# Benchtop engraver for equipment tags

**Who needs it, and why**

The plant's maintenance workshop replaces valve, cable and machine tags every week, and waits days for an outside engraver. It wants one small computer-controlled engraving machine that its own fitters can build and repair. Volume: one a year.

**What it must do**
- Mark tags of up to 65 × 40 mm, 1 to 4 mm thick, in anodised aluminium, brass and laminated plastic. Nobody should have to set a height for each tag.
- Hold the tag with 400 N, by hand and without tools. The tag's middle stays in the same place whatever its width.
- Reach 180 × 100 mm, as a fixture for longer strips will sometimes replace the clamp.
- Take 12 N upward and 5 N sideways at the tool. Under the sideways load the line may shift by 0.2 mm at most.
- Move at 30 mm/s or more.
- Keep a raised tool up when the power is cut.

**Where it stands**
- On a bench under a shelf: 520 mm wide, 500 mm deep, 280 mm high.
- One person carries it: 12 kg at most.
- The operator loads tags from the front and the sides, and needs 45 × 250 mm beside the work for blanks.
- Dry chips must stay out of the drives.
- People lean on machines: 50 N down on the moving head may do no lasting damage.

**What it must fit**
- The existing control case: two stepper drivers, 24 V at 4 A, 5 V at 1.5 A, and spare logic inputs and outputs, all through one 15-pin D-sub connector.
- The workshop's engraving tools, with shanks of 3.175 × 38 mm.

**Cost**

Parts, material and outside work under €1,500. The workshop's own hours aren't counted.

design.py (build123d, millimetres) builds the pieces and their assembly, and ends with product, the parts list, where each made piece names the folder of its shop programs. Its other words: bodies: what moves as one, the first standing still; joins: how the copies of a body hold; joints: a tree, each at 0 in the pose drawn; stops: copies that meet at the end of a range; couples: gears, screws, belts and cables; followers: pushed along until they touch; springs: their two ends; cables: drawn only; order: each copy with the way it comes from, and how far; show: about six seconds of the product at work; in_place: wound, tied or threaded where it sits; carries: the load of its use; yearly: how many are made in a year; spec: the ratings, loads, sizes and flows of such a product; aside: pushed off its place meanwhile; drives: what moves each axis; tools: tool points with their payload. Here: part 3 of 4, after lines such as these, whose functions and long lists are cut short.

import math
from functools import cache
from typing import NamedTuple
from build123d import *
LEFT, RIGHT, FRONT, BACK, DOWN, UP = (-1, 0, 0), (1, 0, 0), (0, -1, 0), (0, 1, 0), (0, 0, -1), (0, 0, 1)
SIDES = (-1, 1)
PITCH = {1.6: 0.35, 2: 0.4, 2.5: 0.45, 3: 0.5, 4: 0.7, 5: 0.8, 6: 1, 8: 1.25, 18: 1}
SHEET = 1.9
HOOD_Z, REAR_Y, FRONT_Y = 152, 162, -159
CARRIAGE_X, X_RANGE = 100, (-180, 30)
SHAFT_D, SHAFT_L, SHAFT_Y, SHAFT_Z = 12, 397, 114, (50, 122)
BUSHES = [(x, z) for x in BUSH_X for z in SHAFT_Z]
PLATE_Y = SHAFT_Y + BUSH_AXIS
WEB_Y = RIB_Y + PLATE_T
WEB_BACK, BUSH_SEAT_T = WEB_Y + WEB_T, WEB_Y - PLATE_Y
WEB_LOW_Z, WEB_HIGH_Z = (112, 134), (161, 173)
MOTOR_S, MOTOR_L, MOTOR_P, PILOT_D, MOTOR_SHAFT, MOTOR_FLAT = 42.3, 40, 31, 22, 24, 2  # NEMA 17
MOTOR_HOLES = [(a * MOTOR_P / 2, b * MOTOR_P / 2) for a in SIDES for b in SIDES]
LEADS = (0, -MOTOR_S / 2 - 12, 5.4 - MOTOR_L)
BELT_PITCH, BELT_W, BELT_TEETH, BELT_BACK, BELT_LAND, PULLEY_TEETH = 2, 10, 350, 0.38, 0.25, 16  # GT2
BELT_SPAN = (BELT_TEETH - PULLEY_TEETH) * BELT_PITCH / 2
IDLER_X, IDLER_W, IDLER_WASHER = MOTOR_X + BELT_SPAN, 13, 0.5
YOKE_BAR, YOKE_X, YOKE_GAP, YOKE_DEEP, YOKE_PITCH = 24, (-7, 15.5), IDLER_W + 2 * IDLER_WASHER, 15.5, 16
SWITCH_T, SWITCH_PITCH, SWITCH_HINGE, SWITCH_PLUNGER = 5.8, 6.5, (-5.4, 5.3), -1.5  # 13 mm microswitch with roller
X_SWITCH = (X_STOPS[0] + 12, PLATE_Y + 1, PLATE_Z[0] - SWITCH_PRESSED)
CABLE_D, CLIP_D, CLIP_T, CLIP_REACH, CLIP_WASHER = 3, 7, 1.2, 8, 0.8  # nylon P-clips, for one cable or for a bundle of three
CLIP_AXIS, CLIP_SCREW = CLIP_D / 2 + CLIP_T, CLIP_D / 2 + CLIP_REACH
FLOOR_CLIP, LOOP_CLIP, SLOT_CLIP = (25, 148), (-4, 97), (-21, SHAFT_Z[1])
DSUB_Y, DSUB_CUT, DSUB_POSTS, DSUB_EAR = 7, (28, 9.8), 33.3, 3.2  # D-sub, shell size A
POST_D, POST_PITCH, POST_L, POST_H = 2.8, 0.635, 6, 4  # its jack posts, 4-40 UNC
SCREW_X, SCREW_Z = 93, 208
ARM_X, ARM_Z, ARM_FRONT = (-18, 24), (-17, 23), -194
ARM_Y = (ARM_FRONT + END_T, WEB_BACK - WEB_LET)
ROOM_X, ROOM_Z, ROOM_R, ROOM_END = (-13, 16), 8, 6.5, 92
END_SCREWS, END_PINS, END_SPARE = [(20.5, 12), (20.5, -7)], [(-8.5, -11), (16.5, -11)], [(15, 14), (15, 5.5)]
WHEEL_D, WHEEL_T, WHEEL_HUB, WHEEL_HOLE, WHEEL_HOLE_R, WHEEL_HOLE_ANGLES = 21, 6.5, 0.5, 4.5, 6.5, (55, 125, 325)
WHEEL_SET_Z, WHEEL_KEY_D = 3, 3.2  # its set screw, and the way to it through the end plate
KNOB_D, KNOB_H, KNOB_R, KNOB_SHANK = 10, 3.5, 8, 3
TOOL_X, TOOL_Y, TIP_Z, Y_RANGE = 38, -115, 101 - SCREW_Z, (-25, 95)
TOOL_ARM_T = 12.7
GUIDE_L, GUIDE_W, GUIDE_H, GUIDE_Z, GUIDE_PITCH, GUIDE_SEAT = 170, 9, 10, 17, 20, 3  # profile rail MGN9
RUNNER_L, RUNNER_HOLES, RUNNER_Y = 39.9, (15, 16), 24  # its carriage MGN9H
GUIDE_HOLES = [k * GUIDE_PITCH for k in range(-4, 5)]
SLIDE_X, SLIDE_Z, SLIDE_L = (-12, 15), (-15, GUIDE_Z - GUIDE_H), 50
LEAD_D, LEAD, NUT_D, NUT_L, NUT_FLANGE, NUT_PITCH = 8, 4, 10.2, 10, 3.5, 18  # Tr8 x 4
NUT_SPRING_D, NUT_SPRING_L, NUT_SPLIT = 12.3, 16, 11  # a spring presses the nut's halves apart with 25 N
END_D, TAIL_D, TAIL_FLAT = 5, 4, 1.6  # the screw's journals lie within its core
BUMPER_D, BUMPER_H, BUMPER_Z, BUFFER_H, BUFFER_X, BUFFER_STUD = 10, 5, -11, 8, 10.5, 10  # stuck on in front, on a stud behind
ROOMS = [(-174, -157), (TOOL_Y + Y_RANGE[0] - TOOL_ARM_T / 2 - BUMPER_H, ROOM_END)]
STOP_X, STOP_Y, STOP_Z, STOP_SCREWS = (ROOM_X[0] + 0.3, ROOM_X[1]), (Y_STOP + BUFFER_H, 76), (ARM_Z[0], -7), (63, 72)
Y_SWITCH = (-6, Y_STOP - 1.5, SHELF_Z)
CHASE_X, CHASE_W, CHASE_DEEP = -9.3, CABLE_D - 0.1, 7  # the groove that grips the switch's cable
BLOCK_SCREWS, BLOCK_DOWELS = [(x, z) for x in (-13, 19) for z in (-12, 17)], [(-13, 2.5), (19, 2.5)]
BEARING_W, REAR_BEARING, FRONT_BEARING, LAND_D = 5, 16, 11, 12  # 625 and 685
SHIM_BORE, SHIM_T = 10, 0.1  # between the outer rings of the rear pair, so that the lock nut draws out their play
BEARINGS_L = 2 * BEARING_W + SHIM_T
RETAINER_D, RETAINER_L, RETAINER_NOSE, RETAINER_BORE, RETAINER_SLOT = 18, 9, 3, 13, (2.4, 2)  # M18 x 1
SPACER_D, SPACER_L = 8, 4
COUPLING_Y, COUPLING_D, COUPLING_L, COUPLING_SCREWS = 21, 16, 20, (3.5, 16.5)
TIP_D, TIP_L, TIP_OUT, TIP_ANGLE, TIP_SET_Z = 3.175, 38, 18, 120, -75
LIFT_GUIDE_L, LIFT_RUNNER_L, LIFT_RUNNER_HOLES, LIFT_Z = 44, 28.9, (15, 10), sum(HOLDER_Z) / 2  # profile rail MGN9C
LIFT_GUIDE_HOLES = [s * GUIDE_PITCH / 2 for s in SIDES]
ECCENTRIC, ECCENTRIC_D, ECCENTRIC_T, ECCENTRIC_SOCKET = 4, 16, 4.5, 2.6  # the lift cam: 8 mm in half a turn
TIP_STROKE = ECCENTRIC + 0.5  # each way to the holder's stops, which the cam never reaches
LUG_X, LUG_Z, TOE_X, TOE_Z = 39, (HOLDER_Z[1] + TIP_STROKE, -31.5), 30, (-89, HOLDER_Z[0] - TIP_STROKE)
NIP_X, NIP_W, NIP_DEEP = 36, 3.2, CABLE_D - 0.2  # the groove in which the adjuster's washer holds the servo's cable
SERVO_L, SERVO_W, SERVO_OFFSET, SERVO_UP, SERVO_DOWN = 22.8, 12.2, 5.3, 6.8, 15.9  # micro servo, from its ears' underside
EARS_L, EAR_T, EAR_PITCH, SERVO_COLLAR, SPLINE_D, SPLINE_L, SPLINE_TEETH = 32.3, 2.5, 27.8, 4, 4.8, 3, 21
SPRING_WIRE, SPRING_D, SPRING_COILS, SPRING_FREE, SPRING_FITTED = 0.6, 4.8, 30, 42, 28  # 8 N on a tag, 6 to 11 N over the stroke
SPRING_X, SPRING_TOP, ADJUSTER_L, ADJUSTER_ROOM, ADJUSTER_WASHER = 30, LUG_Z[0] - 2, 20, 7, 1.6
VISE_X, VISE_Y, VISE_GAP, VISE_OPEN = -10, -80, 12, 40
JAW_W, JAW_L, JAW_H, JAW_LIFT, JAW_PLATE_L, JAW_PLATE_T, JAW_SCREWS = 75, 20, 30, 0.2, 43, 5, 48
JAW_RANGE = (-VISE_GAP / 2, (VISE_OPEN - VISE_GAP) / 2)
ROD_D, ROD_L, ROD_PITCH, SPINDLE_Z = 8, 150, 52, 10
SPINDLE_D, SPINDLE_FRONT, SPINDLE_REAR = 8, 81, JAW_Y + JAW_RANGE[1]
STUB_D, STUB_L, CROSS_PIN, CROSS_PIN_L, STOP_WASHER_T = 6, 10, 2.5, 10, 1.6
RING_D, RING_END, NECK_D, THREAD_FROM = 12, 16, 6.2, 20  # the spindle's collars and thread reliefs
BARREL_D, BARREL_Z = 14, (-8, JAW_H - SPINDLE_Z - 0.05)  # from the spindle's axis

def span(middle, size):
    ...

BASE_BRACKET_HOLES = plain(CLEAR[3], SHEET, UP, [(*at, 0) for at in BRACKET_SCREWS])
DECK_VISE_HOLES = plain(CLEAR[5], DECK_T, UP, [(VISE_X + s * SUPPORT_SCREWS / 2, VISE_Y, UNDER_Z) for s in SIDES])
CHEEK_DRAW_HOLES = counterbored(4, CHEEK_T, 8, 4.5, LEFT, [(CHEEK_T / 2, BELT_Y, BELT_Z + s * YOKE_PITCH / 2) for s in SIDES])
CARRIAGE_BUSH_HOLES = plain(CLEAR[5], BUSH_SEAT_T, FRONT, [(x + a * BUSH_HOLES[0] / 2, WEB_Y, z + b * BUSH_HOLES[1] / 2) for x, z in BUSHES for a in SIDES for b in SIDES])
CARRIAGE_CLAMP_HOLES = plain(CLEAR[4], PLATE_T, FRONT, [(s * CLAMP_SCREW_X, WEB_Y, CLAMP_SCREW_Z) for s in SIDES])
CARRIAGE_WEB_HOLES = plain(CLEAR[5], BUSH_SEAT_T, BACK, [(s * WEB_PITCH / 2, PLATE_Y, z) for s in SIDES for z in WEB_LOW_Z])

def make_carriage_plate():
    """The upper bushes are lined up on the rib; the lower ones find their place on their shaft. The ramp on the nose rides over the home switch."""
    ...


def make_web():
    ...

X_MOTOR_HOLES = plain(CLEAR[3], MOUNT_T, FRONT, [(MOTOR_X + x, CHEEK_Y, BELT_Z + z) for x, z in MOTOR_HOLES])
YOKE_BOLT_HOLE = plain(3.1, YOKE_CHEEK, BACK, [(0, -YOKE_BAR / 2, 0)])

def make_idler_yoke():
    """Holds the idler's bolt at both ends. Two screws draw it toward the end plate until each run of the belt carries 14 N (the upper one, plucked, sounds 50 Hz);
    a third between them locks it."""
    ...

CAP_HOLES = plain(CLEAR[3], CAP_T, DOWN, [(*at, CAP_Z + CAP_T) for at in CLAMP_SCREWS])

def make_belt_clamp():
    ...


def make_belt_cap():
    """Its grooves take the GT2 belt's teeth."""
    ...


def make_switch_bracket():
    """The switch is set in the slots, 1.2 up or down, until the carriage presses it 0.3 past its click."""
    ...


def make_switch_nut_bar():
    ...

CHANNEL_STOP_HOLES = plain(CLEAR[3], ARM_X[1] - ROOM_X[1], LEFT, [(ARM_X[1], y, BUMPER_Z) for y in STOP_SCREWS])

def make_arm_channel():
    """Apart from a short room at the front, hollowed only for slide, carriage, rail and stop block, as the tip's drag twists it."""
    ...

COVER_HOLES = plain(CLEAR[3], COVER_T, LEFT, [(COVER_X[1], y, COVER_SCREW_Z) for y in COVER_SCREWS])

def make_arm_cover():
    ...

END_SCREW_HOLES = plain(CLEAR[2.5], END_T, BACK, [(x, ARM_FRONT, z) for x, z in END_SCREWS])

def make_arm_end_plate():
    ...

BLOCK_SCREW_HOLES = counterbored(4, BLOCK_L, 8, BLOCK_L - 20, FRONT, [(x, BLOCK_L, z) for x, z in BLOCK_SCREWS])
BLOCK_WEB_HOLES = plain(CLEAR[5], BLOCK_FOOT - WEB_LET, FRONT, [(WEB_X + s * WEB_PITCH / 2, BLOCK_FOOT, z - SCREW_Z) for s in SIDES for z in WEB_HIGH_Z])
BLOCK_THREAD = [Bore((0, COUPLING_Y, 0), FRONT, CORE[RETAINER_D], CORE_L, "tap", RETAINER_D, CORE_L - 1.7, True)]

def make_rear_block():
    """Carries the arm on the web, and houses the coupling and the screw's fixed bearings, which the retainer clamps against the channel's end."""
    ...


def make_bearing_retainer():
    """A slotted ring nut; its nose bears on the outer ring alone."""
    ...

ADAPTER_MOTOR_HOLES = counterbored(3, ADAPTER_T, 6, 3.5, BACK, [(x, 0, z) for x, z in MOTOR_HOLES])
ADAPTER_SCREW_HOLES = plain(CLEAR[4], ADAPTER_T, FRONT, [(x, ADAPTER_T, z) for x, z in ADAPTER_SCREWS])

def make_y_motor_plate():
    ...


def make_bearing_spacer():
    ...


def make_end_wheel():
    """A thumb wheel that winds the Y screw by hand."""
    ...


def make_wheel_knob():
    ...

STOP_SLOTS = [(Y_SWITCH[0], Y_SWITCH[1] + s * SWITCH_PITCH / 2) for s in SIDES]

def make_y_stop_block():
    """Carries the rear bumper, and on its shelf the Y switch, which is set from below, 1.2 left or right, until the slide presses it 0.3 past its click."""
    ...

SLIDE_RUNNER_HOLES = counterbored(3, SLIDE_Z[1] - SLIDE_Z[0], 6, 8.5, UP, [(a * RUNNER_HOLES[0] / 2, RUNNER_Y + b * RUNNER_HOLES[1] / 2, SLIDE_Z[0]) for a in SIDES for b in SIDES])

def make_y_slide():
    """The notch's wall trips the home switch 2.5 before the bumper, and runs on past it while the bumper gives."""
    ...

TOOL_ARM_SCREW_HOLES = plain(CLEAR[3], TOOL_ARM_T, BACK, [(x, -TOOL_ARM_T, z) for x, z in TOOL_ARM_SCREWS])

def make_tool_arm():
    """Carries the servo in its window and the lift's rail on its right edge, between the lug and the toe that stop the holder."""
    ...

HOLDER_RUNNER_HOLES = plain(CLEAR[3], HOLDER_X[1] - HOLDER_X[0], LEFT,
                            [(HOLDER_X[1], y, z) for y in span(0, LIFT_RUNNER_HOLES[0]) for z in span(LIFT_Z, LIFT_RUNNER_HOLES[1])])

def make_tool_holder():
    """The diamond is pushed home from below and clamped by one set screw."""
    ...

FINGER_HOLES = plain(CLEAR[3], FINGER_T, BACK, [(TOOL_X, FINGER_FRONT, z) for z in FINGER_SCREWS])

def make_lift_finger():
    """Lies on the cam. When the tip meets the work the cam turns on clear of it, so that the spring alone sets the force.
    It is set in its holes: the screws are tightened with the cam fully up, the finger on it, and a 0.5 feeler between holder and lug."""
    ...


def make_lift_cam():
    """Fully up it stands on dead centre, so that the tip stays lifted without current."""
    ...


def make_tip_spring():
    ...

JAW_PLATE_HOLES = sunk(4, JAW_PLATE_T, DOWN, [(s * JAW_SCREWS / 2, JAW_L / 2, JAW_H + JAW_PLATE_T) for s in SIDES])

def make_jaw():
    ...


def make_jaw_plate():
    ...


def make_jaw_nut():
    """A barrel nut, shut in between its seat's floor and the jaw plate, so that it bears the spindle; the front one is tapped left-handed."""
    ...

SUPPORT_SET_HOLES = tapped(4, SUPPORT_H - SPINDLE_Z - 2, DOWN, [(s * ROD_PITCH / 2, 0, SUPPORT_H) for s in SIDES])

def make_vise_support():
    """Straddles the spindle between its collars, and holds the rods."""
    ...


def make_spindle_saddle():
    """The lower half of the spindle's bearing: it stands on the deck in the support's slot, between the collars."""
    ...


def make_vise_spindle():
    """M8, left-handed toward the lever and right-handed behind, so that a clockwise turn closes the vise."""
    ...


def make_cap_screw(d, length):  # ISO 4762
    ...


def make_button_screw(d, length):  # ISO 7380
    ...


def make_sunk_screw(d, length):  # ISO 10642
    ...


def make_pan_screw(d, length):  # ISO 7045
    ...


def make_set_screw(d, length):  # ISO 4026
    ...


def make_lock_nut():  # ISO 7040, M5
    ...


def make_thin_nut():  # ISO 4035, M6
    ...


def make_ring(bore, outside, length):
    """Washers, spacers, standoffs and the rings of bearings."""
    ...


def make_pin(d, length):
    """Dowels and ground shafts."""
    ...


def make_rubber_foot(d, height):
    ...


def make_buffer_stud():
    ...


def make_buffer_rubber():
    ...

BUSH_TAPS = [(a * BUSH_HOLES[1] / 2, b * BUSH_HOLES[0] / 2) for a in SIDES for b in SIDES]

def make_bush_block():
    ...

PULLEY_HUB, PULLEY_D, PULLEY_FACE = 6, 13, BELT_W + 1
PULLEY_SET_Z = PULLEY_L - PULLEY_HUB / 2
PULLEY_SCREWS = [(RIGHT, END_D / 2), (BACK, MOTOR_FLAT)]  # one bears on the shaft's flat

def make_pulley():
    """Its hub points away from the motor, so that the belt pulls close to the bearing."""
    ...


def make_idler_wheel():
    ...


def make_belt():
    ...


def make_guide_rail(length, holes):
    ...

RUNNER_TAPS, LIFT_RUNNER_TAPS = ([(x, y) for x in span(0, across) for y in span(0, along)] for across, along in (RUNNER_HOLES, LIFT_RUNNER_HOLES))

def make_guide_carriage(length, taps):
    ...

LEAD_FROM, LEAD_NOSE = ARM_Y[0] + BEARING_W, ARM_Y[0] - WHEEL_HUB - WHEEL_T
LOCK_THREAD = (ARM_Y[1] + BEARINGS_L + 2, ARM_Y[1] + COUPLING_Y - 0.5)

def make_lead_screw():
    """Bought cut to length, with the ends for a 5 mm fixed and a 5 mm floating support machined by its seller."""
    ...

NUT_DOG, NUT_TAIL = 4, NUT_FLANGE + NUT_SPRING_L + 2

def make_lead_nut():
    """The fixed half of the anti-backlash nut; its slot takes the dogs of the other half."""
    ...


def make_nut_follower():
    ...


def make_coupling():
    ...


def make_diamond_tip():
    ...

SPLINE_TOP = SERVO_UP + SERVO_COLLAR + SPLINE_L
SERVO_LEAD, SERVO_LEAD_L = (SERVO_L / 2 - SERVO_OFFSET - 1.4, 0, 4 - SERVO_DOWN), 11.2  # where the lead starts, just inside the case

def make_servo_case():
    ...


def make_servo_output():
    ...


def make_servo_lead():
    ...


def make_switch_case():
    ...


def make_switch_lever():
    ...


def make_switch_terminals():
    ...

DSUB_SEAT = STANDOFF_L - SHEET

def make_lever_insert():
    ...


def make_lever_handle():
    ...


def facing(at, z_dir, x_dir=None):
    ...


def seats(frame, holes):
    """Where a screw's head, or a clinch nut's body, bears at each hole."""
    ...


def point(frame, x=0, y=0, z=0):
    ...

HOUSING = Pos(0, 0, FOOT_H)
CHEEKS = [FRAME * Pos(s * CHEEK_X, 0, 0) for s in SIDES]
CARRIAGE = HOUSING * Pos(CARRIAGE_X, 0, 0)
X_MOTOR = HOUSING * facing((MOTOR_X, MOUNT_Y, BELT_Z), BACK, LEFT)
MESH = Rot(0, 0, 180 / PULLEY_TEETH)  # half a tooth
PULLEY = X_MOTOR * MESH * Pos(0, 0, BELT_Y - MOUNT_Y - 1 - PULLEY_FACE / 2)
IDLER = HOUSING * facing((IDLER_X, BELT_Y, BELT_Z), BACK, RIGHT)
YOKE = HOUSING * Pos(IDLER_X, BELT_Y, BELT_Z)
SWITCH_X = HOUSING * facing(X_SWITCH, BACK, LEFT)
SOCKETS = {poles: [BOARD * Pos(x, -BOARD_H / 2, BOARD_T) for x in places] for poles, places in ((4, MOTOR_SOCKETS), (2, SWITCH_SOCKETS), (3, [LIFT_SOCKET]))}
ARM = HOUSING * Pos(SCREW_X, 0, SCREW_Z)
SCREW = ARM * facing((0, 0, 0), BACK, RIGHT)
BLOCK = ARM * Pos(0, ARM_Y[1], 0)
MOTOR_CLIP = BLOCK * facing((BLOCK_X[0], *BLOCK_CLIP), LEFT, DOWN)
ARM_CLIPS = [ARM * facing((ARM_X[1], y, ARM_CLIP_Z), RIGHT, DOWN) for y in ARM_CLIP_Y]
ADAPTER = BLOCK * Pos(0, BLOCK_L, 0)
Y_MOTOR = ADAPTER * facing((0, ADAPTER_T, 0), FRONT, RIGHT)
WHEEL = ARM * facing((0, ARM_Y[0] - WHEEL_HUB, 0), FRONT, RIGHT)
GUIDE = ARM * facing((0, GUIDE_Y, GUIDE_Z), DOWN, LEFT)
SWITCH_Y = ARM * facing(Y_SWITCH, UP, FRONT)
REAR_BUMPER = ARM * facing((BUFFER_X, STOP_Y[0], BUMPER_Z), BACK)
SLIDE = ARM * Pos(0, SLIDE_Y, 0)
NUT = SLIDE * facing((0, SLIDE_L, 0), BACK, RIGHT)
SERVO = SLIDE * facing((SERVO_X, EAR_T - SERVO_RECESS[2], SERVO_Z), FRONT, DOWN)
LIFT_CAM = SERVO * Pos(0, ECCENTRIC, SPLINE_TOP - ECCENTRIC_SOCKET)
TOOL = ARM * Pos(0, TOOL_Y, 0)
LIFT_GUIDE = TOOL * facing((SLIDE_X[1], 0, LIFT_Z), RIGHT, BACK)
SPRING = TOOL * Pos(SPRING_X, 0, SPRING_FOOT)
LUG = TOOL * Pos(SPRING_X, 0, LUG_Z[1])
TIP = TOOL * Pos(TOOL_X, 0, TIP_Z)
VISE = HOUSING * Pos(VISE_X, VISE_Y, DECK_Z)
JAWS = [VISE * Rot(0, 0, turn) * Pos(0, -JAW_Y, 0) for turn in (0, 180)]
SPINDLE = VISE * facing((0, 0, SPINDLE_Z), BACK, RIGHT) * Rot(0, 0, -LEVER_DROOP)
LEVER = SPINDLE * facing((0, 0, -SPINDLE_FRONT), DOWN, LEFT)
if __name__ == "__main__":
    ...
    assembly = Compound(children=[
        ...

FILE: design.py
        *[at * make_cap_screw(3, 6) for at in seats(HOUSING, X_MOTOR_HOLES) + seats(ADAPTER, ADAPTER_MOTOR_HOLES)],  # Motor screw
        PULLEY * make_pulley(),  # Pulley-1
        *[PULLEY * facing(Vector(way) * (r + 4) + (0, 0, PULLEY_SET_Z), way) * make_set_screw(3, 4) for way, r in PULLEY_SCREWS],  # Pulley set screw
        IDLER * MESH * make_idler_wheel(),  # Idler wheel-1
        IDLER * Pos(0, 0, -IDLER_W / 2) * make_ring(3, 4.7, IDLER_W),  # Idler race-1
        *[IDLER * Pos(0, 0, z) * make_ring(3.2, 7, IDLER_WASHER) for z in (-YOKE_GAP / 2, IDLER_W / 2)],  # Idler washer
        YOKE * make_idler_yoke(),  # Idler yoke-1
        *[at * make_cap_screw(3, 25) for at in seats(YOKE, YOKE_BOLT_HOLE)],  # Idler bolt
        *[at * make_cap_screw(4, 16) for at in seats(CHEEKS[1], CHEEK_DRAW_HOLES)],  # Tension screw
        YOKE * facing((YOKE_X[1] + 10, 0, 0), RIGHT) * make_set_screw(4, 10),  # Tension lock screw-1
        IDLER * Pos(-BELT_SPAN, 0, 0) * make_belt(),  # Belt-1
        HOUSING * make_switch_bracket(),  # Switch bracket-1
        *[at * make_button_screw(3, 6) for at in seats(HOUSING, BASE_BRACKET_HOLES)],  # Bracket screw
        *[at * make_switch_case() for at in (SWITCH_X, SWITCH_Y)],  # Home switch case
        *[at * make_switch_lever() for at in (SWITCH_X, SWITCH_Y)],  # Home switch lever
        *[at * make_switch_terminals() for at in (SWITCH_X, SWITCH_Y)],  # Home switch terminals
        HOUSING * Pos(X_SWITCH) * Pos(0, -SHEET, 0) * make_switch_nut_bar(),  # Switch nut bar-1
        SWITCH_Y * Pos(0, 0, SWITCH_T) * Rot(-90, 0, 0) * make_switch_nut_bar(),  # Switch nut bar-2
        *[SWITCH_X * Pos(s * SWITCH_PITCH / 2, 0, SWITCH_T) * make_cap_screw(1.6, 10) for s in SIDES],  # X switch screw
        *[ARM * facing((*at, STOP_Z[0]), DOWN) * make_cap_screw(1.6, 10) for at in STOP_SLOTS],  # Y switch screw

        CARRIAGE * make_carriage_plate(),  # Carriage plate-1
        *[CARRIAGE * facing((x, PLATE_Y, z), FRONT, UP) * make_bush_block() for x, z in BUSHES],  # Bush block
        *[at * make_button_screw(5, 16) for at in seats(CARRIAGE, CARRIAGE_BUSH_HOLES)],  # Bush screw
        CARRIAGE * make_belt_clamp(),  # Belt clamp-1
        *[at * make_cap_screw(4, 16) for at in seats(CARRIAGE, CARRIAGE_CLAMP_HOLES)],  # Clamp screw
        CARRIAGE * make_belt_cap(),  # Belt cap-1
        *[at * make_cap_screw(3, 10) for at in seats(CARRIAGE, CAP_HOLES)],  # Belt cap screw
        CARRIAGE * make_web(),  # Web-1
        *[at * make_cap_screw(5, 20) for at in seats(CARRIAGE, CARRIAGE_WEB_HOLES)],  # Web screw
        *[CARRIAGE * facing((0, y - 6, z), BACK) * make_pin(4, 12) for y, rows in ((WEB_Y, WEB_LOW_Z), (WEB_BACK, WEB_HIGH_Z)) for z in rows],  # Dowel
        *[BLOCK * facing((x, -6, z), BACK) * make_pin(4, 12) for x, z in BLOCK_DOWELS],  # Dowel

        BLOCK * make_rear_block(),  # Rear block-1
        *[at * make_cap_screw(5, 25) for at in seats(BLOCK, BLOCK_WEB_HOLES)],  # Arm screw
        *[at * make_cap_screw(4, 30) for at in seats(BLOCK, BLOCK_SCREW_HOLES)],  # Block screw
        ARM * make_arm_channel(),  # Arm channel-1
        ARM * make_arm_cover(),  # Arm cover-1
        *[at * make_button_screw(3, 8) for at in seats(ARM, COVER_HOLES)],  # Cover screw
        ARM * make_arm_end_plate(),  # Arm end plate-1
        *[at * make_pan_screw(2.5, 12) for at in seats(ARM, END_SCREW_HOLES)],  # Arm end screw
        *[ARM * facing((x, ARM_FRONT, z), BACK) * make_pin(3, 12) for x, z in END_PINS],  # Arm end pin
        ADAPTER * make_y_motor_plate(),  # Y motor plate-1
        *[at * make_cap_screw(4, 16) for at in seats(ADAPTER, ADAPTER_SCREW_HOLES)],  # Motor plate screw
        GUIDE * make_guide_rail(GUIDE_L, GUIDE_HOLES),  # Guide rail-1
        *[GUIDE * Pos(0, y, GUIDE_SEAT) * make_cap_screw(3, 8) for y in GUIDE_HOLES],  # Guide screw
        ARM * make_y_stop_block(),  # Y stop block-1
        *[at * make_button_screw(3, 16) for at in seats(ARM, CHANNEL_STOP_HOLES)],  # Stop block screw
        ARM * facing((sum(ROOM_X) / 2, ROOMS[1][0], BUMPER_Z), FRONT) * make_rubber_foot(BUMPER_D, BUMPER_H),  # Front bumper-1
        REAR_BUMPER * make_buffer_stud(),  # Rear bumper stud-1
        REAR_BUMPER * make_buffer_rubber(),  # Rear bumper-1

        SCREW * make_lead_screw(),  # Lead screw-1
        *[SCREW * Pos(0, 0, ARM_Y[1] + k * (BEARING_W + SHIM_T)) * make_ring(9.2, REAR_BEARING, BEARING_W) for k in (0, 1)],  # Rear bearing outer
        *[SCREW * Pos(0, 0, ARM_Y[1] + k * (BEARING_W + SHIM_T)) * make_ring(END_D, 8.5, BEARING_W) for k in (0, 1)],  # Rear bearing inner
        SCREW * Pos(0, 0, ARM_Y[1] + BEARING_W) * make_ring(SHIM_BORE, REAR_BEARING, SHIM_T),  # Bearing shim-1
        SCREW * Pos(0, 0, ARM_Y[1] + BEARINGS_L) * make_bearing_retainer(),  # Bearing retainer-1
        SCREW * Pos(0, 0, ARM_Y[0]) * make_ring(7.2, FRONT_BEARING, BEARING_W),  # Front bearing outer-1
        SCREW * Pos(0, 0, ARM_Y[0]) * make_ring(END_D, 6.9, BEARING_W),  # Front bearing inner-1
        SCREW * Pos(0, 0, ARM_Y[1] + BEARINGS_L) * make_bearing_spacer(),  # Bearing spacer-1
        SCREW * Pos(0, 0, ARM_Y[1] + BEARINGS_L + SPACER_L) * make_lock_nut(),  # Bearing nut-1
        SCREW * Pos(0, 0, ARM_Y[1] + COUPLING_Y) * make_coupling(),  # Coupling-1
        *[BLOCK * Pos(0, COUPLING_Y + y, flat + 6) * make_set_screw(3, 6) for y, flat in zip(COUPLING_SCREWS, (TAIL_FLAT, MOTOR_FLAT))],  # Set screw M3
        WHEEL * make_end_wheel(),  # End wheel-1
        WHEEL * facing((0, -END_D / 2 - 6, WHEEL_SET_Z), FRONT) * make_set_screw(3, 6),  # Set screw M3
        WHEEL * Pos(-KNOB_R, 0, WHEEL_T) * make_wheel_knob(),  # Wheel knob-1

        SLIDE * facing((0, RUNNER_Y, GUIDE_Z), DOWN, LEFT) * make_guide_carriage(RUNNER_L, RUNNER_TAPS),  # Guide carriage-1
        SLIDE * make_y_slide(),  # Y slide-1
        *[at * make_cap_screw(3, 16) for at in seats(SLIDE, SLIDE_RUNNER_HOLES)],  # Slide screw
        NUT * make_lead_nut(),  # Lead nut-1
        NUT * Pos(0, 0, NUT_FLANGE) * make_ring(NUT_D + 0.1, NUT_SPRING_D, NUT_SPRING_L),  # Lead nut spring-1
        NUT * make_nut_follower(),  # Lead nut follower-1
        *[NUT * Pos(x, 0, NUT_FLANGE) * make_cap_screw(3, 10) for x in span(0, NUT_PITCH)],  # Nut screw
        SLIDE * make_tool_arm(),  # Tool arm-1
        *[at * make_cap_screw(3, 20) for at in seats(SLIDE, TOOL_ARM_SCREW_HOLES)],  # Tool arm screw

        SERVO * make_servo_case(),  # Lift servo case-1

        SERVO * make_servo_lead(),  # Lift servo lead-1
        SERVO * make_servo_output(),  # Lift servo output-1
        *[SERVO * facing((x, 0, 0), DOWN) * make_cap_screw(2, 6) for x in span(-SERVO_OFFSET, EAR_PITCH)],  # Servo screw
        LIFT_CAM * make_lift_cam(),  # Lift cam-1
        LIFT_CAM * Pos(0, -ECCENTRIC, ECCENTRIC_T) * make_cap_screw(2, 5),  # Cam screw-1
        LIFT_GUIDE * make_guide_rail(LIFT_GUIDE_L, LIFT_GUIDE_HOLES),  # Lift rail-1
        *[LIFT_GUIDE * Pos(0, y, GUIDE_SEAT) * make_cap_screw(3, 8) for y in LIFT_GUIDE_HOLES],  # Lift rail screw
        LIFT_GUIDE * make_guide_carriage(LIFT_RUNNER_L, LIFT_RUNNER_TAPS),  # Lift carriage-1
        TOOL * make_tool_holder(),  # Tool holder-1
        *[at * make_button_screw(3, 20) for at in seats(TOOL, HOLDER_RUNNER_HOLES)],  # Holder screw
        TOOL * make_lift_finger(),  # Lift finger-1
        *[at * make_button_screw(3, 10) for at in seats(TOOL, FINGER_HOLES)],  # Finger screw
        SPRING * make_tip_spring(),  # Tip spring-1
        SPRING * Pos(0, 0, SPRING_FITTED + ADJUSTER_L) * make_set_screw(6, ADJUSTER_L),  # Spring adjuster-1
        LUG * make_ring(6.4, 18, ADJUSTER_WASHER),  # Adjuster washer-1
        LUG * Pos(0, 0, ADJUSTER_WASHER) * make_thin_nut(),  # Adjuster nut-1
        TOOL * facing((TOOL_X, -TIP_D / 2 - 8, TIP_SET_Z), FRONT) * make_set_screw(3, 8),  # Tip set screw-1
        TIP * make_diamond_tip(),  # Diamond tip-1

        VISE * make_vise_support(),  # Vise support-1
        *[at * make_cap_screw(5, 16) for at in seats(HOUSING, DECK_VISE_HOLES)],  # Vise screw
        *[VISE * facing((s * ROD_PITCH / 2, -ROD_L / 2, SPINDLE_Z), BACK) * make_pin(ROD_D, ROD_L) for s in SIDES],  # Vise rod
        *[at * make_set_screw(4, 6) for at in seats(VISE, SUPPORT_SET_HOLES)],  # Set screw M4
        VISE * make_spindle_saddle(),  # Spindle saddle-1
        *[at * make_jaw() for at in JAWS],  # Jaw
        *[at * make_jaw_plate() for at in JAWS],  # Jaw plate
        *[at * make_sunk_screw(4, 12) for jaw in JAWS for at in seats(jaw, JAW_PLATE_HOLES)],  # Jaw screw
        JAWS[0] * Pos(0, JAW_L / 2, SPINDLE_Z) * make_jaw_nut(),  # Left-hand nut-1
        JAWS[1] * Pos(0, JAW_L / 2, SPINDLE_Z) * make_jaw_nut(),  # Right-hand nut-1
        SPINDLE * make_vise_spindle(),  # Vise spindle-1
        SPINDLE * Pos(0, 0, SPINDLE_REAR) * make_ring(4.3, 12, STOP_WASHER_T),  # Stop washer-1
        SPINDLE * Pos(0, 0, SPINDLE_REAR + STOP_WASHER_T) * make_button_screw(4, 8),  # Stop screw-1
        LEVER * make_lever_insert(),  # Lever insert-1
        LEVER * make_lever_handle(),  # Lever handle-1
        LEVER * facing((0, -CROSS_PIN_L / 2, CROSS_PIN), BACK) * make_pin(2, CROSS_PIN_L),  # Lever pin-1
    ])


# ================================================================ product
def copies(name, *numbers):
    """copies("Pin", 4): the first four; copies("Pin", 3, 6): the third to the sixth."""
    first, last = numbers if len(numbers) == 2 else (1, numbers[0])
    return [f"{name}-{k}" for k in range(first, last + 1)]


def put(names, way=None, travel=30):
    return {"put": [names] if isinstance(names, str) else names, **({"from": way, "travel": travel} if way else {})}


def group(name, *steps):
    return {"group": name, "steps": list(steps)}


def made(folder, material, finish, **more):
    return {"folder": folder, "material": material, "finish": finish, **more}


def bought(name, material, finish, grams, *threads, **more):
    return {"bought": name, "material": material, "finish": finish, "grams": grams, **({"threads": list(threads)} if threads else {}), **more}


def thread(male, d, start, end, pitch=None):
    return {"male": male, "d": d, "pitch": pitch or PITCH[d], "from": start, "to": end}


def cable(finish, *stretches):
    """Each stretch: a body and its points. The cable passes each point along the line of its neighbours, and hangs free between two stretches."""
    through = []
    for body, *points in stretches:
        for k, at in enumerate(points):
            way = (Vector(points[min(k + 1, len(points) - 1)]) - Vector(points[max(k - 1, 0)])).normalized()
            through.append([body, at, [round(v, 3) for v in way]])
    return {"d": CABLE_D, "finish": finish, "through": through}


def plug_tail(socket):
    return [point(socket, 0, y, 2.85) for y in (-2.5, -12)]


def lead_tail(motor):
    return [point(motor, 0, LEADS[1] - y, LEADS[2]) for y in (11, 0)]


MOTOR_LANE, SWITCH_LANE, LIFT_LANE = [(1.75 * math.cos(a), 1.75 * math.sin(a)) for a in map(math.radians, (0, 240, 120))]  # the bundle on the carriage: y and z


def floor_run(lane):
    """Along the floor and through its clip, to where the rolling loop starts."""
    (x, y), (back, up) = FLOOR_CLIP, lane
    return [point(HOUSING, along, y + back, SHEET + CLIP_AXIS - up) for along in (-85, -50, x - 15, x + 15, x + 70)]


def carriage_run(lane):
    """From the end of the rolling loop through both clips on the carriage, and up through the slot beside the web."""
    (x, z), (back, up) = LOOP_CLIP, lane
    y, riser = WEB_Y + CLIP_AXIS + back, SLOT_CLIP[0] + up
    r = x - 5 - riser
    loop = [point(CARRIAGE, along, FLOOR_CLIP[1] + back, z + up) for along in (x + 52, x + 40)] + [point(CARRIAGE, along, y, z + up) for along in (x + 16, x + 6)]
    bend = [point(CARRIAGE, x - 5 - r * math.sin(a), y, z + up + r - r * math.cos(a)) for a in map(math.radians, (0, 30, 60, 90))]
    return loop + bend + [point(CARRIAGE, riser, y - forward, high) for high, forward in ((116, 0), (128, 0), (140, 1.4), (HOOD_Z, 2.8))]


def arm_run():
    """Under the arm to its right side, and forward through the clips to where the lift's rolling loop starts."""
    across = [point(ARM, *at) for at in ((-10, 134, -43), (1, 125, -33), (16, 119, -28), (26.5, 114, -18), (27.2, 108, -4), (26.8, 100, 3))]
    return across + [point(clip, 0, y, CABLE_D / 2 + CLIP_T) for clip in ARM_CLIPS for y in (7, -7)]


def servo_run():
    """From the end of that loop through the groove in the lug, and down behind the tool arm to the servo's lead."""
    nip = [point(SLIDE, NIP_X, y, LUG_Z[1] - NIP_DEEP / 2) for y in (-TOOL_ARM_T - 3, -TOOL_ARM_T, 0)]
    behind = [point(SLIDE, *at) for at in ((33.4, 6.5, -33.5), (27, 9, -35.5), (20, 9, -41), (17.5, 8.5, -51), (17.5, 8, -63), (15, 7.5, -70.5), (8.2, 7, -73.5), (1.5, 6.5, -70.5))]
    return nip + behind + [point(SERVO, SERVO_LEAD[0] + SERVO_LEAD_L + x, *SERVO_LEAD[1:]) for x in (1, 0)]


SHEET_ALLOY, BAR_ALLOY = "aluminium 5052-H32", "aluminium 6061-T6"
STEPPER = "NEMA stepper motor 17, 42 x 40, D shaft 5, 0.42 N m"
MICROSWITCH = "subminiature microswitch with lever, roller, 13 x 6, 3 A, PCB"
PROFILE_RAIL = "profile rail and carriage miniature 9, long, 170 long, 2.55 kN"
LIFT_RAIL = "profile rail and carriage miniature 9, standard, 44 long, 1.86 kN"
LIFT_SERVO = "hobby servo micro 13 g, metal gears, 0.18 N m"
NUT_UNIT = "anti-backlash flanged nut Tr8 x 4 (P2), flange with two flats, spring 25 N"
IDLER_UNIT = "idler pulley GT2, 16 teeth, 10 mm belt, with ball bearings, bore 3"
SEALED_BEARING = "deep groove ball bearing 685-2RS, 5 x 11 x 5, sealed"
BUFFER_UNIT = "rubber foot with stud 10 x 8, M4 x 10, 4 kg"
LEVER_UNIT = "adjustable clamping lever 63 mm, plain bore 6 with cross hole, zinc"
X_TURNS = 360 / (PULLEY_TEETH * BELT_PITCH)  # degrees of the pulley for a millimetre
VISE_LEAD = PITCH[SPINDLE_D] / 360
TO_VISE = VISE_X - SCREW_X - TOOL_X, VISE_Y - TOOL_Y
SPINDLE_THREADS = [thread(True, SPINDLE_D, [0, 0, -THREAD_FROM], [0, 0, -SPINDLE_FRONT]), thread(True, SPINDLE_D, [0, 0, THREAD_FROM], [0, 0, SPINDLE_REAR])]
NUT_THREADS = [thread(False, SPINDLE_D, [0, -BARREL_D / 2, 0], [0, BARREL_D / 2, 0])]
RETAINER_THREADS = [thread(True, RETAINER_D, [0, 0, RETAINER_L], [0, 0, RETAINER_NOSE])]
BLOCK_THREADS = [thread(False, RETAINER_D, [0, COUPLING_Y, 0], [0, COUPLING_Y - hole.length, 0]) for hole in BLOCK_THREAD]
LEAD_NUT, SERVO_PARTS = ["Lead nut-1", "Lead nut spring-1", "Lead nut follower-1"], [f"Lift servo {part}-1" for part in ("case", "lead", "output")]
TAG_W, TIP_UP, TIP_DOWN = 26, 90, -12


def motor(k):
    return [f"Motor {part}-{k}" for part in ("caps", "stator", "leads", "shaft")]


def switch(k):
    return [f"Home switch {part}-{k}" for part in ("case", "terminals", "lever")]


def scribe(*corners):
    start, *rest = [{"move": {"x": TO_VISE[0] + x, "y": TO_VISE[1] + y}, "seconds": 0.45} for x, y in corners]
    return [start, {"move": {"lift": TIP_DOWN}, "seconds": 0.3}, *rest, {"move": {"lift": TIP_UP}, "seconds": 0.3}]


# Each screw on the X drive, the carriage and the arm, and the bearing retainer are set in medium thread locker, the vise's stop screw in the strong grade.
STANDARD = {
    "Clinch nut M4": "CLINCH M4", "Clinch nut M3": "CLINCH M3", "Standoff": "STANDOFF M3x8",
    "Floor screw": "ISO7380 M4x6", "Panel screw": "ISO7380 M4x10", "Deck screw": "ISO4762 M4x16", "Clip washer": "ISO7089 M4",
    "Hood screw": "ISO7380 M3x6", "Board screw": "ISO7380 M3x6", "Clip screw": "ISO7380 M4x8", "End plate screw": "ISO7380 M5x12",
    "Shaft set screw": "ISO4026 M5x8", "Set screw M4": "ISO4026 M4x6", "Set screw M3": "ISO4026 M3x6", "Pulley set screw": "ISO4026 M3x4",
    "Mount screw": "ISO4762 M4x12", "Motor screw": "ISO4762 M3x6", "Idler bolt": "ISO4762 M3x25", "Idler washer": "ISO7089 M3",
    "Tension screw": "ISO4762 M4x16", "Tension lock screw": "ISO4026 M4x10", "Prop screw": "ISO7380 M3x6",
    "Bracket screw": "ISO7380 M3x6", "X switch screw": "ISO4762 M1.6x10", "Y switch screw": "ISO4762 M1.6x10", "Bush screw": "ISO7380 M5x16", "Clamp screw": "ISO4762 M4x16",
    "Belt cap screw": "ISO4762 M3x10", "Web screw": "ISO4762 M5x20", "Dowel": "ISO2338 4x12", "Arm screw": "ISO4762 M5x25", "Block screw": "ISO4762 M4x30",
    "Cover screw": "ISO7380 M3x8", "Arm end screw": "ISO7045 M2.5x12", "Arm end pin": "ISO2338 3x12", "Motor plate screw": "ISO4762 M4x16",
    "Guide screw": "ISO4762 M3x8", "Stop block screw": "ISO7380 M3x16", "Rear bearing outer": "BEARING 625", "Rear bearing inner": "BEARING 625",
    "Bearing nut": "ISO7040 M5", "Slide screw": "ISO4762 M3x16", "Nut screw": "ISO4762 M3x10", "Tool arm screw": "ISO4762 M3x20",
    "Servo screw": "ISO4762 M2x6", "Cam screw": "ISO4762 M2x5", "Lift rail screw": "ISO4762 M3x8", "Holder screw": "ISO7380 M3x20", "Finger screw": "ISO7380 M3x10",
    "Tip set screw": "ISO4026 M3x8", "Spring adjuster": "ISO4026 M6x20", "Adjuster nut": "ISO4035 M6",
    "Vise screw": "ISO4762 M5x16", "Jaw screw": "ISO10642 M4x12", "Stop screw": "ISO7380 M4x8",
}
BRIGHT = ("Jaw screw", "Panel screw", "Prop screw", "Floor screw", "End plate screw", "Bracket screw", "Cover screw", "Stop block screw", "Stop screw",
          "Holder screw", "Finger screw")

product = {
    "name": "Benchtop engraver with a cantilever arm",
    "yearly": 1,
    "pieces": {
        "Base": made("base", SHEET_ALLOY, "aluminium"),
        "Left panel": made("left_panel", SHEET_ALLOY, "aluminium"),
        "Right panel": made("right_panel", SHEET_ALLOY, "aluminium"),
        "Hood": made("hood", SHEET_ALLOY, "aluminium"),
        "Rear panel": made("rear_panel", SHEET_ALLOY, "aluminium"),
        "Strip": made("strip", SHEET_ALLOY, "aluminium"),
        "Deck": made("deck", SHEET_ALLOY, "aluminium"),
        "Deck rail": made("deck_rail", BAR_ALLOY, "aluminium"),
        "X end plate": made("x_end_plate", BAR_ALLOY, "aluminium"),
        "Carriage plate": made("carriage_plate", BAR_ALLOY, "aluminium"),
        "Web": made("web", "structural steel S355", "blackened steel"),
        "X motor plate": made("x_motor_plate", SHEET_ALLOY, "aluminium"),
        "Idler yoke": made("idler_yoke", BAR_ALLOY, "aluminium"),
        "Belt clamp": made("belt_clamp", BAR_ALLOY, "aluminium"),
        "Belt cap": made("belt_cap", BAR_ALLOY, "aluminium"),
        "Hood prop": made("hood_prop", BAR_ALLOY, "aluminium"),
        "Buffer ring": made("buffer_ring", "rubber NBR", "black rubber"),
        "Switch bracket": made("switch_bracket", SHEET_ALLOY, "aluminium"),
        "Connector board": made("connector_board", "FR4", "green plastic"),
        "Arm channel": made("arm_channel", BAR_ALLOY, "#141418 anodised"),
        "Arm cover": made("arm_cover", SHEET_ALLOY, "#c8200e paint"),
        "Arm end plate": made("arm_end_plate", BAR_ALLOY, "#141418 anodised"),
        "Rear block": made("rear_block", BAR_ALLOY, "#c8200e paint", threads=BLOCK_THREADS),
        "Y motor plate": made("y_motor_plate", BAR_ALLOY, "aluminium"),
        "Bearing spacer": made("bearing_spacer", "stainless steel 303", "stainless steel"),
        "End wheel": made("end_wheel", BAR_ALLOY, "aluminium"),
        "Wheel knob": made("wheel_knob", "stainless steel 303", "stainless steel"),
        "Y stop block": made("y_stop_block", BAR_ALLOY, "aluminium"),
        "Y slide": made("y_slide", BAR_ALLOY, "aluminium"),
        "Tool arm": made("tool_arm", BAR_ALLOY, "aluminium"),
        "Tool holder": made("tool_holder", BAR_ALLOY, "aluminium"),
        "Lift finger": made("lift_finger", BAR_ALLOY, "aluminium"),
        "Tip spring": made("tip_spring", "spring steel", "steel"),
        "Jaw": made("jaw", BAR_ALLOY, "aluminium"),
        "Jaw plate": made("jaw_plate", BAR_ALLOY, "aluminium"),
        "Left-hand nut": made("left_hand_nut", "phosphor bronze", "bronze", threads=NUT_THREADS),
        "Right-hand nut": made("right_hand_nut", "phosphor bronze", "bronze", threads=NUT_THREADS),
        "Vise support": made("vise_support", "brass C360", "brass"),
        "Vise spindle": made("vise_spindle", "alloy steel 42CrMo4", "steel", threads=SPINDLE_THREADS),
        "Hood stud": made("hood_stud", "stainless steel 303", "stainless steel"),
        "Lift cam": made("lift_cam", "acetal (POM)", "white plastic"),
        "Switch nut bar": made("switch_nut_bar", "brass C360", "brass"),
        "Bearing retainer": made("bearing_retainer", "brass C360", "brass", threads=RETAINER_THREADS),
        "Spindle saddle": made("spindle_saddle", "brass C360", "brass"),
        **{name: {"bought": size, **({"finish": "zinc steel"} if name in BRIGHT else {})} for name, size in STANDARD.items()},
        "Foot": bought("self-adhesive rubber foot 20 x 5, 6 kg", "polyurethane", "black rubber", 1.5),
        "Front bumper": bought("self-adhesive rubber foot 10 x 5, 1.5 kg", "polyurethane", "black rubber", 0.4),
        "Rear bumper": bought(BUFFER_UNIT, "rubber", "black rubber", 0.5),
        "Rear bumper stud": bought(BUFFER_UNIT, "zinc steel", "zinc steel", 1.4, thread(True, 4, [0, 0, 0], [0, 0, BUFFER_STUD])),
        "Cable clip": bought("nylon P-clip 7 mm, 10 wide, M4, black", "pa6", "black plastic", 0.7, flexible=True),
        **{name: bought("nylon P-clip 3 mm, 10 wide, M4, black", "pa6", "black plastic", 0.5, flexible=True) for name in ("Motor cable clip", "Lift cable clip")},
        "Control connector": bought("D-sub plug, 15 pins, upright PCB, with threaded inserts, 5 A", "steel", "nickel", 8,
                                    *[thread(False, POST_D, [s * DSUB_POSTS / 2, 0, DSUB_SEAT], [s * DSUB_POSTS / 2, 0, 1], POST_PITCH) for s in SIDES]),
        "Jack post": bought("D-sub jack post, 4-40 UNC, 4 + 6 long, 4.75 across flats", "steel", "nickel", 0.7, thread(True, POST_D, [0, 0, 0], [0, 0, -POST_L], POST_PITCH)),
        "Motor socket": bought("JST XH header S4B-XH-A, 4 pins, keyed, 3 A", "pa66", "white plastic", 0.6),
        "Switch socket": bought("JST XH header S2B-XH-A, 2 pins, keyed, 3 A", "pa66", "white plastic", 0.4),
        "Motor plug": bought("JST XH plug XHP-4 with crimp contacts, 3 A", "pa66", "white plastic", 0.4),
        "Switch plug": bought("JST XH plug XHP-2 with crimp contacts, 3 A", "pa66", "white plastic", 0.2),
        "Lift socket": bought("JST XH header S3B-XH-A, 3 pins, keyed, 3 A", "pa66", "white plastic", 0.5),
        "Lift plug": bought("JST XH plug XHP-3 with crimp contacts, 3 A", "pa66", "white plastic", 0.3),
        "X shaft": bought("hardened and ground shaft 12 h6 x 397", "bearing steel", "ground steel", 352),
        "Vise rod": bought("hardened and ground shaft 8 h6 x 150", "bearing steel", "ground steel", 59),
        "Bush block": bought("housed linear ball bush 12, block 42 x 36 x 28, 410 N", "aluminium", "aluminium", 102, *[thread(False, 5, [*at, 0], [*at, 12]) for at in BUSH_TAPS]),
        "Motor caps": bought(STEPPER, "die-cast aluminium", "aluminium", 53, *[thread(False, 3, [*at, 0], [*at, -4.5]) for at in MOTOR_HOLES]),
        "Motor stator": bought(STEPPER, "laminated steel", "black paint", 223),
        "Motor shaft": bought(STEPPER, "stainless steel 303", "ground steel", 4),
        "Motor leads": bought(STEPPER, "copper wire in pvc", "red plastic", 0.2),
        "Pulley": bought("timing pulley GT2, 16 teeth, 10 mm belt, bore 5", "aluminium 6061", "aluminium", 3.9,
                         *[thread(False, 3, [x * END_D / 2, y * END_D / 2, PULLEY_SET_Z], [x * PULLEY_D / 2, y * PULLEY_D / 2, PULLEY_SET_Z]) for (x, y, _), _ in PULLEY_SCREWS]),
        "Idler wheel": bought(IDLER_UNIT, "aluminium 6061", "aluminium", 2.2),
        "Idler race": bought(IDLER_UNIT, "bearing steel", "ground steel", 1),
        "Belt": bought("timing belt round-tooth 2 mm, 10 wide, endless, 700 long, 350 teeth", "rubber", "black rubber", 8.7, flexible=True),
        "Home switch case": bought(MICROSWITCH, "pbt", "black plastic", 0.45),
        "Home switch lever": bought(MICROSWITCH, "stainless steel 301", "stainless steel", 0.2),
        "Home switch terminals": bought(MICROSWITCH, "brass", "silver-plated", 0.07),
        "Front bearing outer": bought(SEALED_BEARING, "bearing steel", "ground steel", 1.3),
        "Front bearing inner": bought(SEALED_BEARING, "bearing steel", "ground steel", 0.6),
        "Guide rail": bought(PROFILE_RAIL, "bearing steel", "ground steel", 65),
        "Guide carriage": bought(PROFILE_RAIL, "bearing steel", "ground steel", 26, *[thread(False, 3, [*at, GUIDE_H], [*at, GUIDE_H - 3]) for at in RUNNER_TAPS]),
        "Lift rail": bought(LIFT_RAIL, "bearing steel", "ground steel", 17),
        "Lift carriage": bought(LIFT_RAIL, "bearing steel", "ground steel", 16, *[thread(False, 3, [*at, GUIDE_H], [*at, GUIDE_H - 3]) for at in LIFT_RUNNER_TAPS]),
        "Lift servo case": bought(LIFT_SERVO, "pa6, glass-filled", "black plastic", 12.7),
        "Lift servo output": bought(LIFT_SERVO, "brass", "brass", 0.69, thread(False, 2, [0, 0, SPLINE_TOP], [0, 0, SPLINE_TOP - 4])),
        "Lift servo lead": bought(LIFT_SERVO, "copper wire in pvc", "red plastic", 0.15, flexible=True),
        "Adjuster washer": bought("large or penny washer ISO7093 M6, 18 x 1.6, zinc steel", "zinc steel", "zinc steel", 2.8),
        "Lead screw": bought("trapezoidal lead screw Tr8 x 4 (P2), rolled, with standard bearing ends", "stainless steel 304", "rolled steel", 115,
                             thread(True, LEAD_D, [0, 0, LEAD_FROM], [0, 0, ARM_Y[1]], LEAD / 2), thread(True, END_D, [0, 0, LOCK_THREAD[0]], [0, 0, LOCK_THREAD[1]])),
        "Lead nut": bought(NUT_UNIT, "brass", "brass", 9, thread(False, LEAD_D, [0, 0, -NUT_L], [0, 0, NUT_SPLIT - 1], LEAD / 2)),
        "Lead nut follower": bought(NUT_UNIT, "brass", "brass", 3.7, thread(False, LEAD_D, [0, 0, NUT_SPLIT], [0, 0, NUT_TAIL], LEAD / 2)),
        "Lead nut spring": bought(NUT_UNIT, "spring steel", "bright steel", 1.5),
        "Bearing shim": bought("shim ring 10 x 16 x 0.1, steel, DIN 988", "steel", "bright steel", 0.1),
        "Coupling": bought("beam coupling 16 x 20, bores 4 and 5, 0.5 N m", "aluminium 7075", "aluminium", 9,
                           *[thread(False, 3, [0, -bore / 2, z], [0, -COUPLING_D / 2, z]) for z, bore in zip(COUPLING_SCREWS, (TAIL_D, END_D))]),
        "Diamond tip": bought("drag engraving diamond, 120 degrees, shank 3.175 x 38", "hardened stainless steel", "ground steel", 2.3),
        "Stop washer": bought("heavy washer DIN 7349 M4, 12 x 1.6, 200 HV", "zinc steel", "zinc steel", 1.2),
        "Lever pin": bought("hardened dowel pin 2 m6 x 10, steel, ISO 8734", "hardened steel, 60 HRC", "ground steel", 0.25),
        "Lever insert": bought(LEVER_UNIT, "mild steel", "blackened steel", 9),
        "Lever handle": bought(LEVER_UNIT, "zinc die casting", "black powder coat", 40),
    },
    "bodies": {
        "frame": ["Base-1"],
        "carriage": ["Carriage plate-1", *copies("Bush block", 4), *copies("Bush screw", 16), "Belt clamp-1", *copies("Clamp screw", 2), "Belt cap-1", *copies("Belt cap screw", 4),
                     "Web-1", *copies("Web screw", 4), *copies("Dowel", 6), "Rear block-1", *copies("Arm screw", 4), *copies("Block screw", 4),
                     *copies("Cable clip", 2, 3), "Motor cable clip-1", *copies("Lift cable clip", 3), *copies("Clip washer", 2, 7), *copies("Clip screw", 2, 7),
                     "Arm channel-1", "Arm cover-1", *copies("Cover screw", 3), "Arm end plate-1", *copies("Arm end screw", 2), *copies("Arm end pin", 2),
                     "Y motor plate-1", *copies("Motor plate screw", 2), *motor(2)[:3], *copies("Motor screw", 5, 8), "Guide rail-1", *copies("Guide screw", len(GUIDE_HOLES)),
                     "Y stop block-1", *copies("Stop block screw", 2), "Front bumper-1", "Rear bumper-1", "Rear bumper stud-1", *switch(2)[:2], *copies("Y switch screw", 2),
                     "Switch nut bar-2", *copies("Rear bearing outer", 2), "Bearing shim-1", "Bearing retainer-1", "Front bearing outer-1"],
        "slide": ["Y slide-1", "Guide carriage-1", *copies("Slide screw", 4), *LEAD_NUT, *copies("Nut screw", 2), "Tool arm-1", *copies("Tool arm screw", 4),
                  *SERVO_PARTS[:2], *copies("Servo screw", 2), "Lift rail-1", *copies("Lift rail screw", 2),
                  "Spring adjuster-1", "Adjuster washer-1", "Adjuster nut-1", "Tip spring-1"],
        "cam": ["Lift servo output-1", "Lift cam-1", "Cam screw-1"],
        "tip": ["Tool holder-1", "Lift carriage-1", *copies("Holder screw", 4), "Lift finger-1", *copies("Finger screw", 2), "Tip set screw-1", "Diamond tip-1"],
        "x rotor": ["Motor shaft-1", "Pulley-1", *copies("Pulley set screw", 2)],
        "idler": ["Idler wheel-1"],
        "y rotor": ["Lead screw-1", "Motor shaft-2", "Coupling-1", *copies("Set screw M3", 3), *copies("Rear bearing inner", 2), "Front bearing inner-1",
                    "Bearing spacer-1", "Bearing nut-1", "End wheel-1", "Wheel knob-1"],
        "x switch lever": ["Home switch lever-1"],
        "y switch lever": ["Home switch lever-2"],
        "spindle": ["Vise spindle-1", "Stop washer-1", "Stop screw-1", "Lever insert-1", "Lever handle-1", "Lever pin-1"],
        "front jaw": ["Jaw-1", "Jaw plate-1", *copies("Jaw screw", 2), "Left-hand nut-1"],
        "rear jaw": ["Jaw-2", "Jaw plate-2", *copies("Jaw screw", 3, 4), "Right-hand nut-1"],
    },
    "joins": [
        *[[foot, "Base-1", "glue"] for foot in copies("Foot", 4)],
        *[[nut, sheet, "press"] for nut, sheet in zip(copies("Clinch nut M4", 7), ["Left panel-1"] * 3 + ["Right panel-1"] * 3 + ["Base-1"])],
        *[[nut, sheet, "press"] for nut, sheet in zip(copies("Clinch nut M3", 11), ["Left panel-1"] * 3 + ["Right panel-1"] * 3 + ["Hood-1"] * 3 + ["Switch bracket-1"] * 2)],
        *[[standoff, "Rear panel-1", "press"] for standoff in copies("Standoff", 4)],
        *[[part, "Connector board-1", "solder"] for part in ["Control connector-1", *copies("Motor socket", 2), *copies("Switch socket", 2), "Lift socket-1"]],
        # The plugs hold by their contacts and a friction rib, and are pulled by hand
        *[[f"{kind} plug-{k}", f"{kind} socket-{k}", "press"] for kind in ("Motor", "Switch") for k in (1, 2)], ["Lift plug-1", "Lift socket-1", "press"],
        *[[ring, "X shaft-2", "press"] for ring in copies("Buffer ring", 2)],
        *[[dowel, piece, "press"] for dowel, piece in zip(copies("Dowel", 6), ["Carriage plate-1"] * 2 + ["Rear block-1"] * 2 + ["Arm channel-1"] * 2)],
        *[[pin, "Arm channel-1", "press"] for pin in copies("Arm end pin", 2)],
        ["Front bumper-1", "Arm channel-1", "glue"],
        ["Wheel knob-1", "End wheel-1", "glue"], ["Lift cam-1", "Lift servo output-1", "press"], ["Lever pin-1", "Vise spindle-1", "press"],
    ],
    "joints": [
        {"name": "x", "type": "slide", "on": "frame", "moves": "carriage", "at": point(CARRIAGE, 0, SHAFT_Y, SHAFT_Z[1]), "axis": RIGHT, "range": X_RANGE},
        {"name": "y", "type": "slide", "on": "carriage", "moves": "slide", "at": point(SLIDE, 0, RUNNER_Y, SLIDE_Z[1]), "axis": BACK, "range": Y_RANGE},
        {"name": "lift", "type": "hinge", "on": "slide", "moves": "cam", "at": point(SERVO, 0, 0, SPLINE_TOP), "axis": FRONT, "range": [-90, 90]},
        {"name": "tip", "type": "slide", "on": "slide", "moves": "tip", "at": point(LIFT_GUIDE, 0, 0, GUIDE_H), "axis": UP, "range": [-TIP_STROKE, TIP_STROKE]},
        {"name": "x motor", "type": "hinge", "on": "frame", "moves": "x rotor", "at": point(X_MOTOR), "axis": BACK},
        {"name": "idler", "type": "hinge", "on": "frame", "moves": "idler", "at": point(IDLER), "axis": BACK},
        {"name": "y motor", "type": "hinge", "on": "carriage", "moves": "y rotor", "at": point(BLOCK), "axis": BACK},
        *[{"name": f"{axis} switch", "type": "hinge", "on": body, "moves": f"{axis} switch lever", "at": point(at, *SWITCH_HINGE, SWITCH_T / 2), "axis": way, "range": [0, 10.5]}
          for axis, body, at, way in (("x", "frame", SWITCH_X, FRONT), ("y", "carriage", SWITCH_Y, DOWN))],
        {"name": "vise", "type": "hinge", "on": "frame", "moves": "spindle", "at": point(SPINDLE), "axis": FRONT, "range": [round(v / VISE_LEAD) for v in JAW_RANGE]},
        *[{"name": name, "type": "slide", "on": "frame", "moves": name, "at": point(jaw, 0, JAW_L / 2, SPINDLE_Z), "axis": way, "range": JAW_RANGE}
          for name, jaw, way in zip(("front jaw", "rear jaw"), JAWS, (FRONT, BACK))],
    ],
    "stops": [
        {"joint": "x", "at": X_RANGE[0], "between": ["Bush block-2", "Buffer ring-1"]},
        {"joint": "x", "at": X_RANGE[1], "between": ["Bush block-4", "Buffer ring-2"]},
        {"joint": "y", "at": Y_RANGE[0], "between": ["Tool arm-1", "Front bumper-1"]},
        {"joint": "y", "at": Y_RANGE[1], "between": ["Y slide-1", "Rear bumper-1"]},
        *[{"joint": "tip", "at": s * TIP_STROKE, "between": ["Tool holder-1", "Tool arm-1"]} for s in SIDES],
        {"joint": "vise", "at": round(JAW_RANGE[0] / VISE_LEAD), "between": ["Jaw plate-1", "Jaw plate-2"]},
        {"joint": "rear jaw", "at": JAW_RANGE[1], "between": ["Jaw-2", "Stop washer-1"]},
    ],
    "couples": [
        {"follows": "x motor", "drive": "x", "ratio": -X_TURNS, "between": ["Pulley-1", "Belt cap-1"], "belt": "Belt-1"},
        {"follows": "idler", "drive": "x motor", "between": ["Idler wheel-1", "Pulley-1"], "belt": "Belt-1"},
        *[{"follows": "y motor", "drive": "y", "ratio": -360 / LEAD, "between": ["Lead screw-1", half], "starts": 2} for half in ("Lead nut-1", "Lead nut follower-1")],
        {"follows": "front jaw", "drive": "vise", "ratio": VISE_LEAD, "between": ["Left-hand nut-1", "Vise spindle-1"], "left": True},
        {"follows": "rear jaw", "drive": "vise", "ratio": VISE_LEAD, "between": ["Right-hand nut-1", "Vise spindle-1"]},
    ],
    "followers": [
        {"joint": "tip", "between": ["Lift finger-1", "Lift cam-1"], "toward": -1},
        {"joint": "x switch", "between": ["Home switch lever-1", "Carriage plate-1"], "toward": -1},
        {"joint": "y switch", "between": ["Home switch lever-2", "Y slide-1"], "toward": -1},
    ],
    "springs": [{"copy": "Tip spring-1", "from": ["tip", point(SPRING)], "to": ["slide", point(SPRING, 0, 0, SPRING_FITTED)]}],
    # Lift: rated is a third of the servo's stall torque. Spring, weight and the cam's friction ask 0.05 N m at most.
    "drives": [
        {"joint": "x", "by": ["Motor stator-1", "Motor shaft-1"], "rated": 25, "peak": 41, "speed": 35},
        {"joint": "y", "by": ["Motor stator-2", "Motor shaft-2"], "rated": 65, "peak": 90, "speed": 35},
        {"joint": "lift", "by": ["Lift servo case-1", "Lift servo output-1"], "rated": 0.06, "peak": 0.15, "speed": 400},
    ],
    "tools": [{"on": "Diamond tip-1", "at": point(TIP), "payload_kg": 0.8}],
    # Supply, from the separate control case through the D-sub plug J1:
    #   24 V, 4 A, fused and cut by the case's latching stop button: two chopper drivers, set to 1.2 A a phase for X and 1.1 A for Y
    #   5 V, 1.5 A, made from the 24 V behind that button, pins 9 (plus) and 10, 11, 13 (minus): the lift's servo, 0.8 A at most, and the pull-ups of the home switches
    # X motor: X driver, pins 1 to 4, socket J2, first cable (4 x 0.14 mm2, sleeved). X home switch, normally closed: input pin 12, socket J3, second cable.
    # Y motor: Y driver, pins 5 to 8, socket J4, third cable (4 x 0.14 mm2, sleeved). Y home switch, normally closed: input pin 15, socket J5, fourth cable.
    # Lift servo: pulse output, pin 14, socket J6, fifth cable (3 x 0.14 mm2, sleeved). The controller raises the tip before it homes or traverses.
    # The plug's shell and jack posts bond the housing to the control case. There are no brakes, encoders or fans.
    "cables": [
        cable("black rubber", ("frame", *plug_tail(SOCKETS[4][0]),
                               *[point(HOUSING, *at) for at in ((-179, 148, 26), (-181.5, 136, 10), (-181.5, 106, 8), (-173, 80, 14), (-163, 64, 29))], *lead_tail(X_MOTOR))),
        cable("white plastic", ("frame", *plug_tail(SOCKETS[2][0]), *[point(HOUSING, *at) for at in ((-159, 150, 30), (-158, 147, 16.5))],
                                *[point(SWITCH_X, x, -4.5, z) for x, z in ((-6.5, 9), (-5, SWITCH_T / 2))])),
        cable("red plastic", ("frame", *plug_tail(SOCKETS[4][1]), point(HOUSING, -132, 150, 15), *floor_run(MOTOR_LANE)),
              ("carriage", *carriage_run(MOTOR_LANE), *[point(ARM, *at) for at in ((-17, 141, -44), (-22, 141.2, -31), (-23.7, 145.7, -18))],
               *[point(MOTOR_CLIP, 0, y, CABLE_D / 2 + CLIP_T) for y in (14, 6, -6, -14)],
               *[point(ARM, *at) for at in ((-24, 195, -19), (-22, 204, -38), (-14, 214, -55), (-4, 227, -57))], *lead_tail(Y_MOTOR))),
        cable("white plastic", ("frame", *plug_tail(SOCKETS[2][1]), point(HOUSING, -114, 147, 21), *floor_run(SWITCH_LANE)),
              ("carriage", *carriage_run(SWITCH_LANE), *[point(ARM, *at) for at in ((-14.5, 133, -41), (-12, 119, -29), (CHASE_X, 100, -24), (CHASE_X, 88, -18.5))],
               *[point(ARM, CHASE_X, y, STOP_Z[1] - CHASE_DEEP + CABLE_D / 2) for y in (STOP_Y[1], STOP_Y[1] - 4, STOP_Y[0], Y_SWITCH[1] + 5)])),
        cable("black rubber", ("frame", *plug_tail(SOCKETS[3][0]), point(HOUSING, -122, 147, 16), *floor_run(LIFT_LANE)),
              ("carriage", *carriage_run(LIFT_LANE), *arm_run()), ("slide", *servo_run())),
    ],
    "order": [
        group("carriage", put("Carriage plate-1"), put(copies("Dowel", 2), BACK), put("Belt clamp-1", FRONT, 40), put(copies("Clamp screw", 2), BACK),
              put("Web-1", BACK), put(copies("Web screw", 4), FRONT), *[put(copies(name, 2, 3), BACK) for name in ("Cable clip", "Clip washer", "Clip screw")]),
        group("x motor", put("X motor plate-1"), put(motor(1), FRONT), put(copies("Motor screw", 4), BACK), put("Pulley-1", BACK),
              *[put(f"Pulley set screw-{k}", [a - b for a, b in zip(point(PULLEY, *way), point(PULLEY))], 10) for k, (way, _) in enumerate(PULLEY_SCREWS, 1)]),
        group("idler", put("Idler yoke-1"), put(["Idler race-1", "Idler wheel-1"], LEFT), put(copies("Idler washer", 2), LEFT), put("Idler bolt-1", FRONT)),
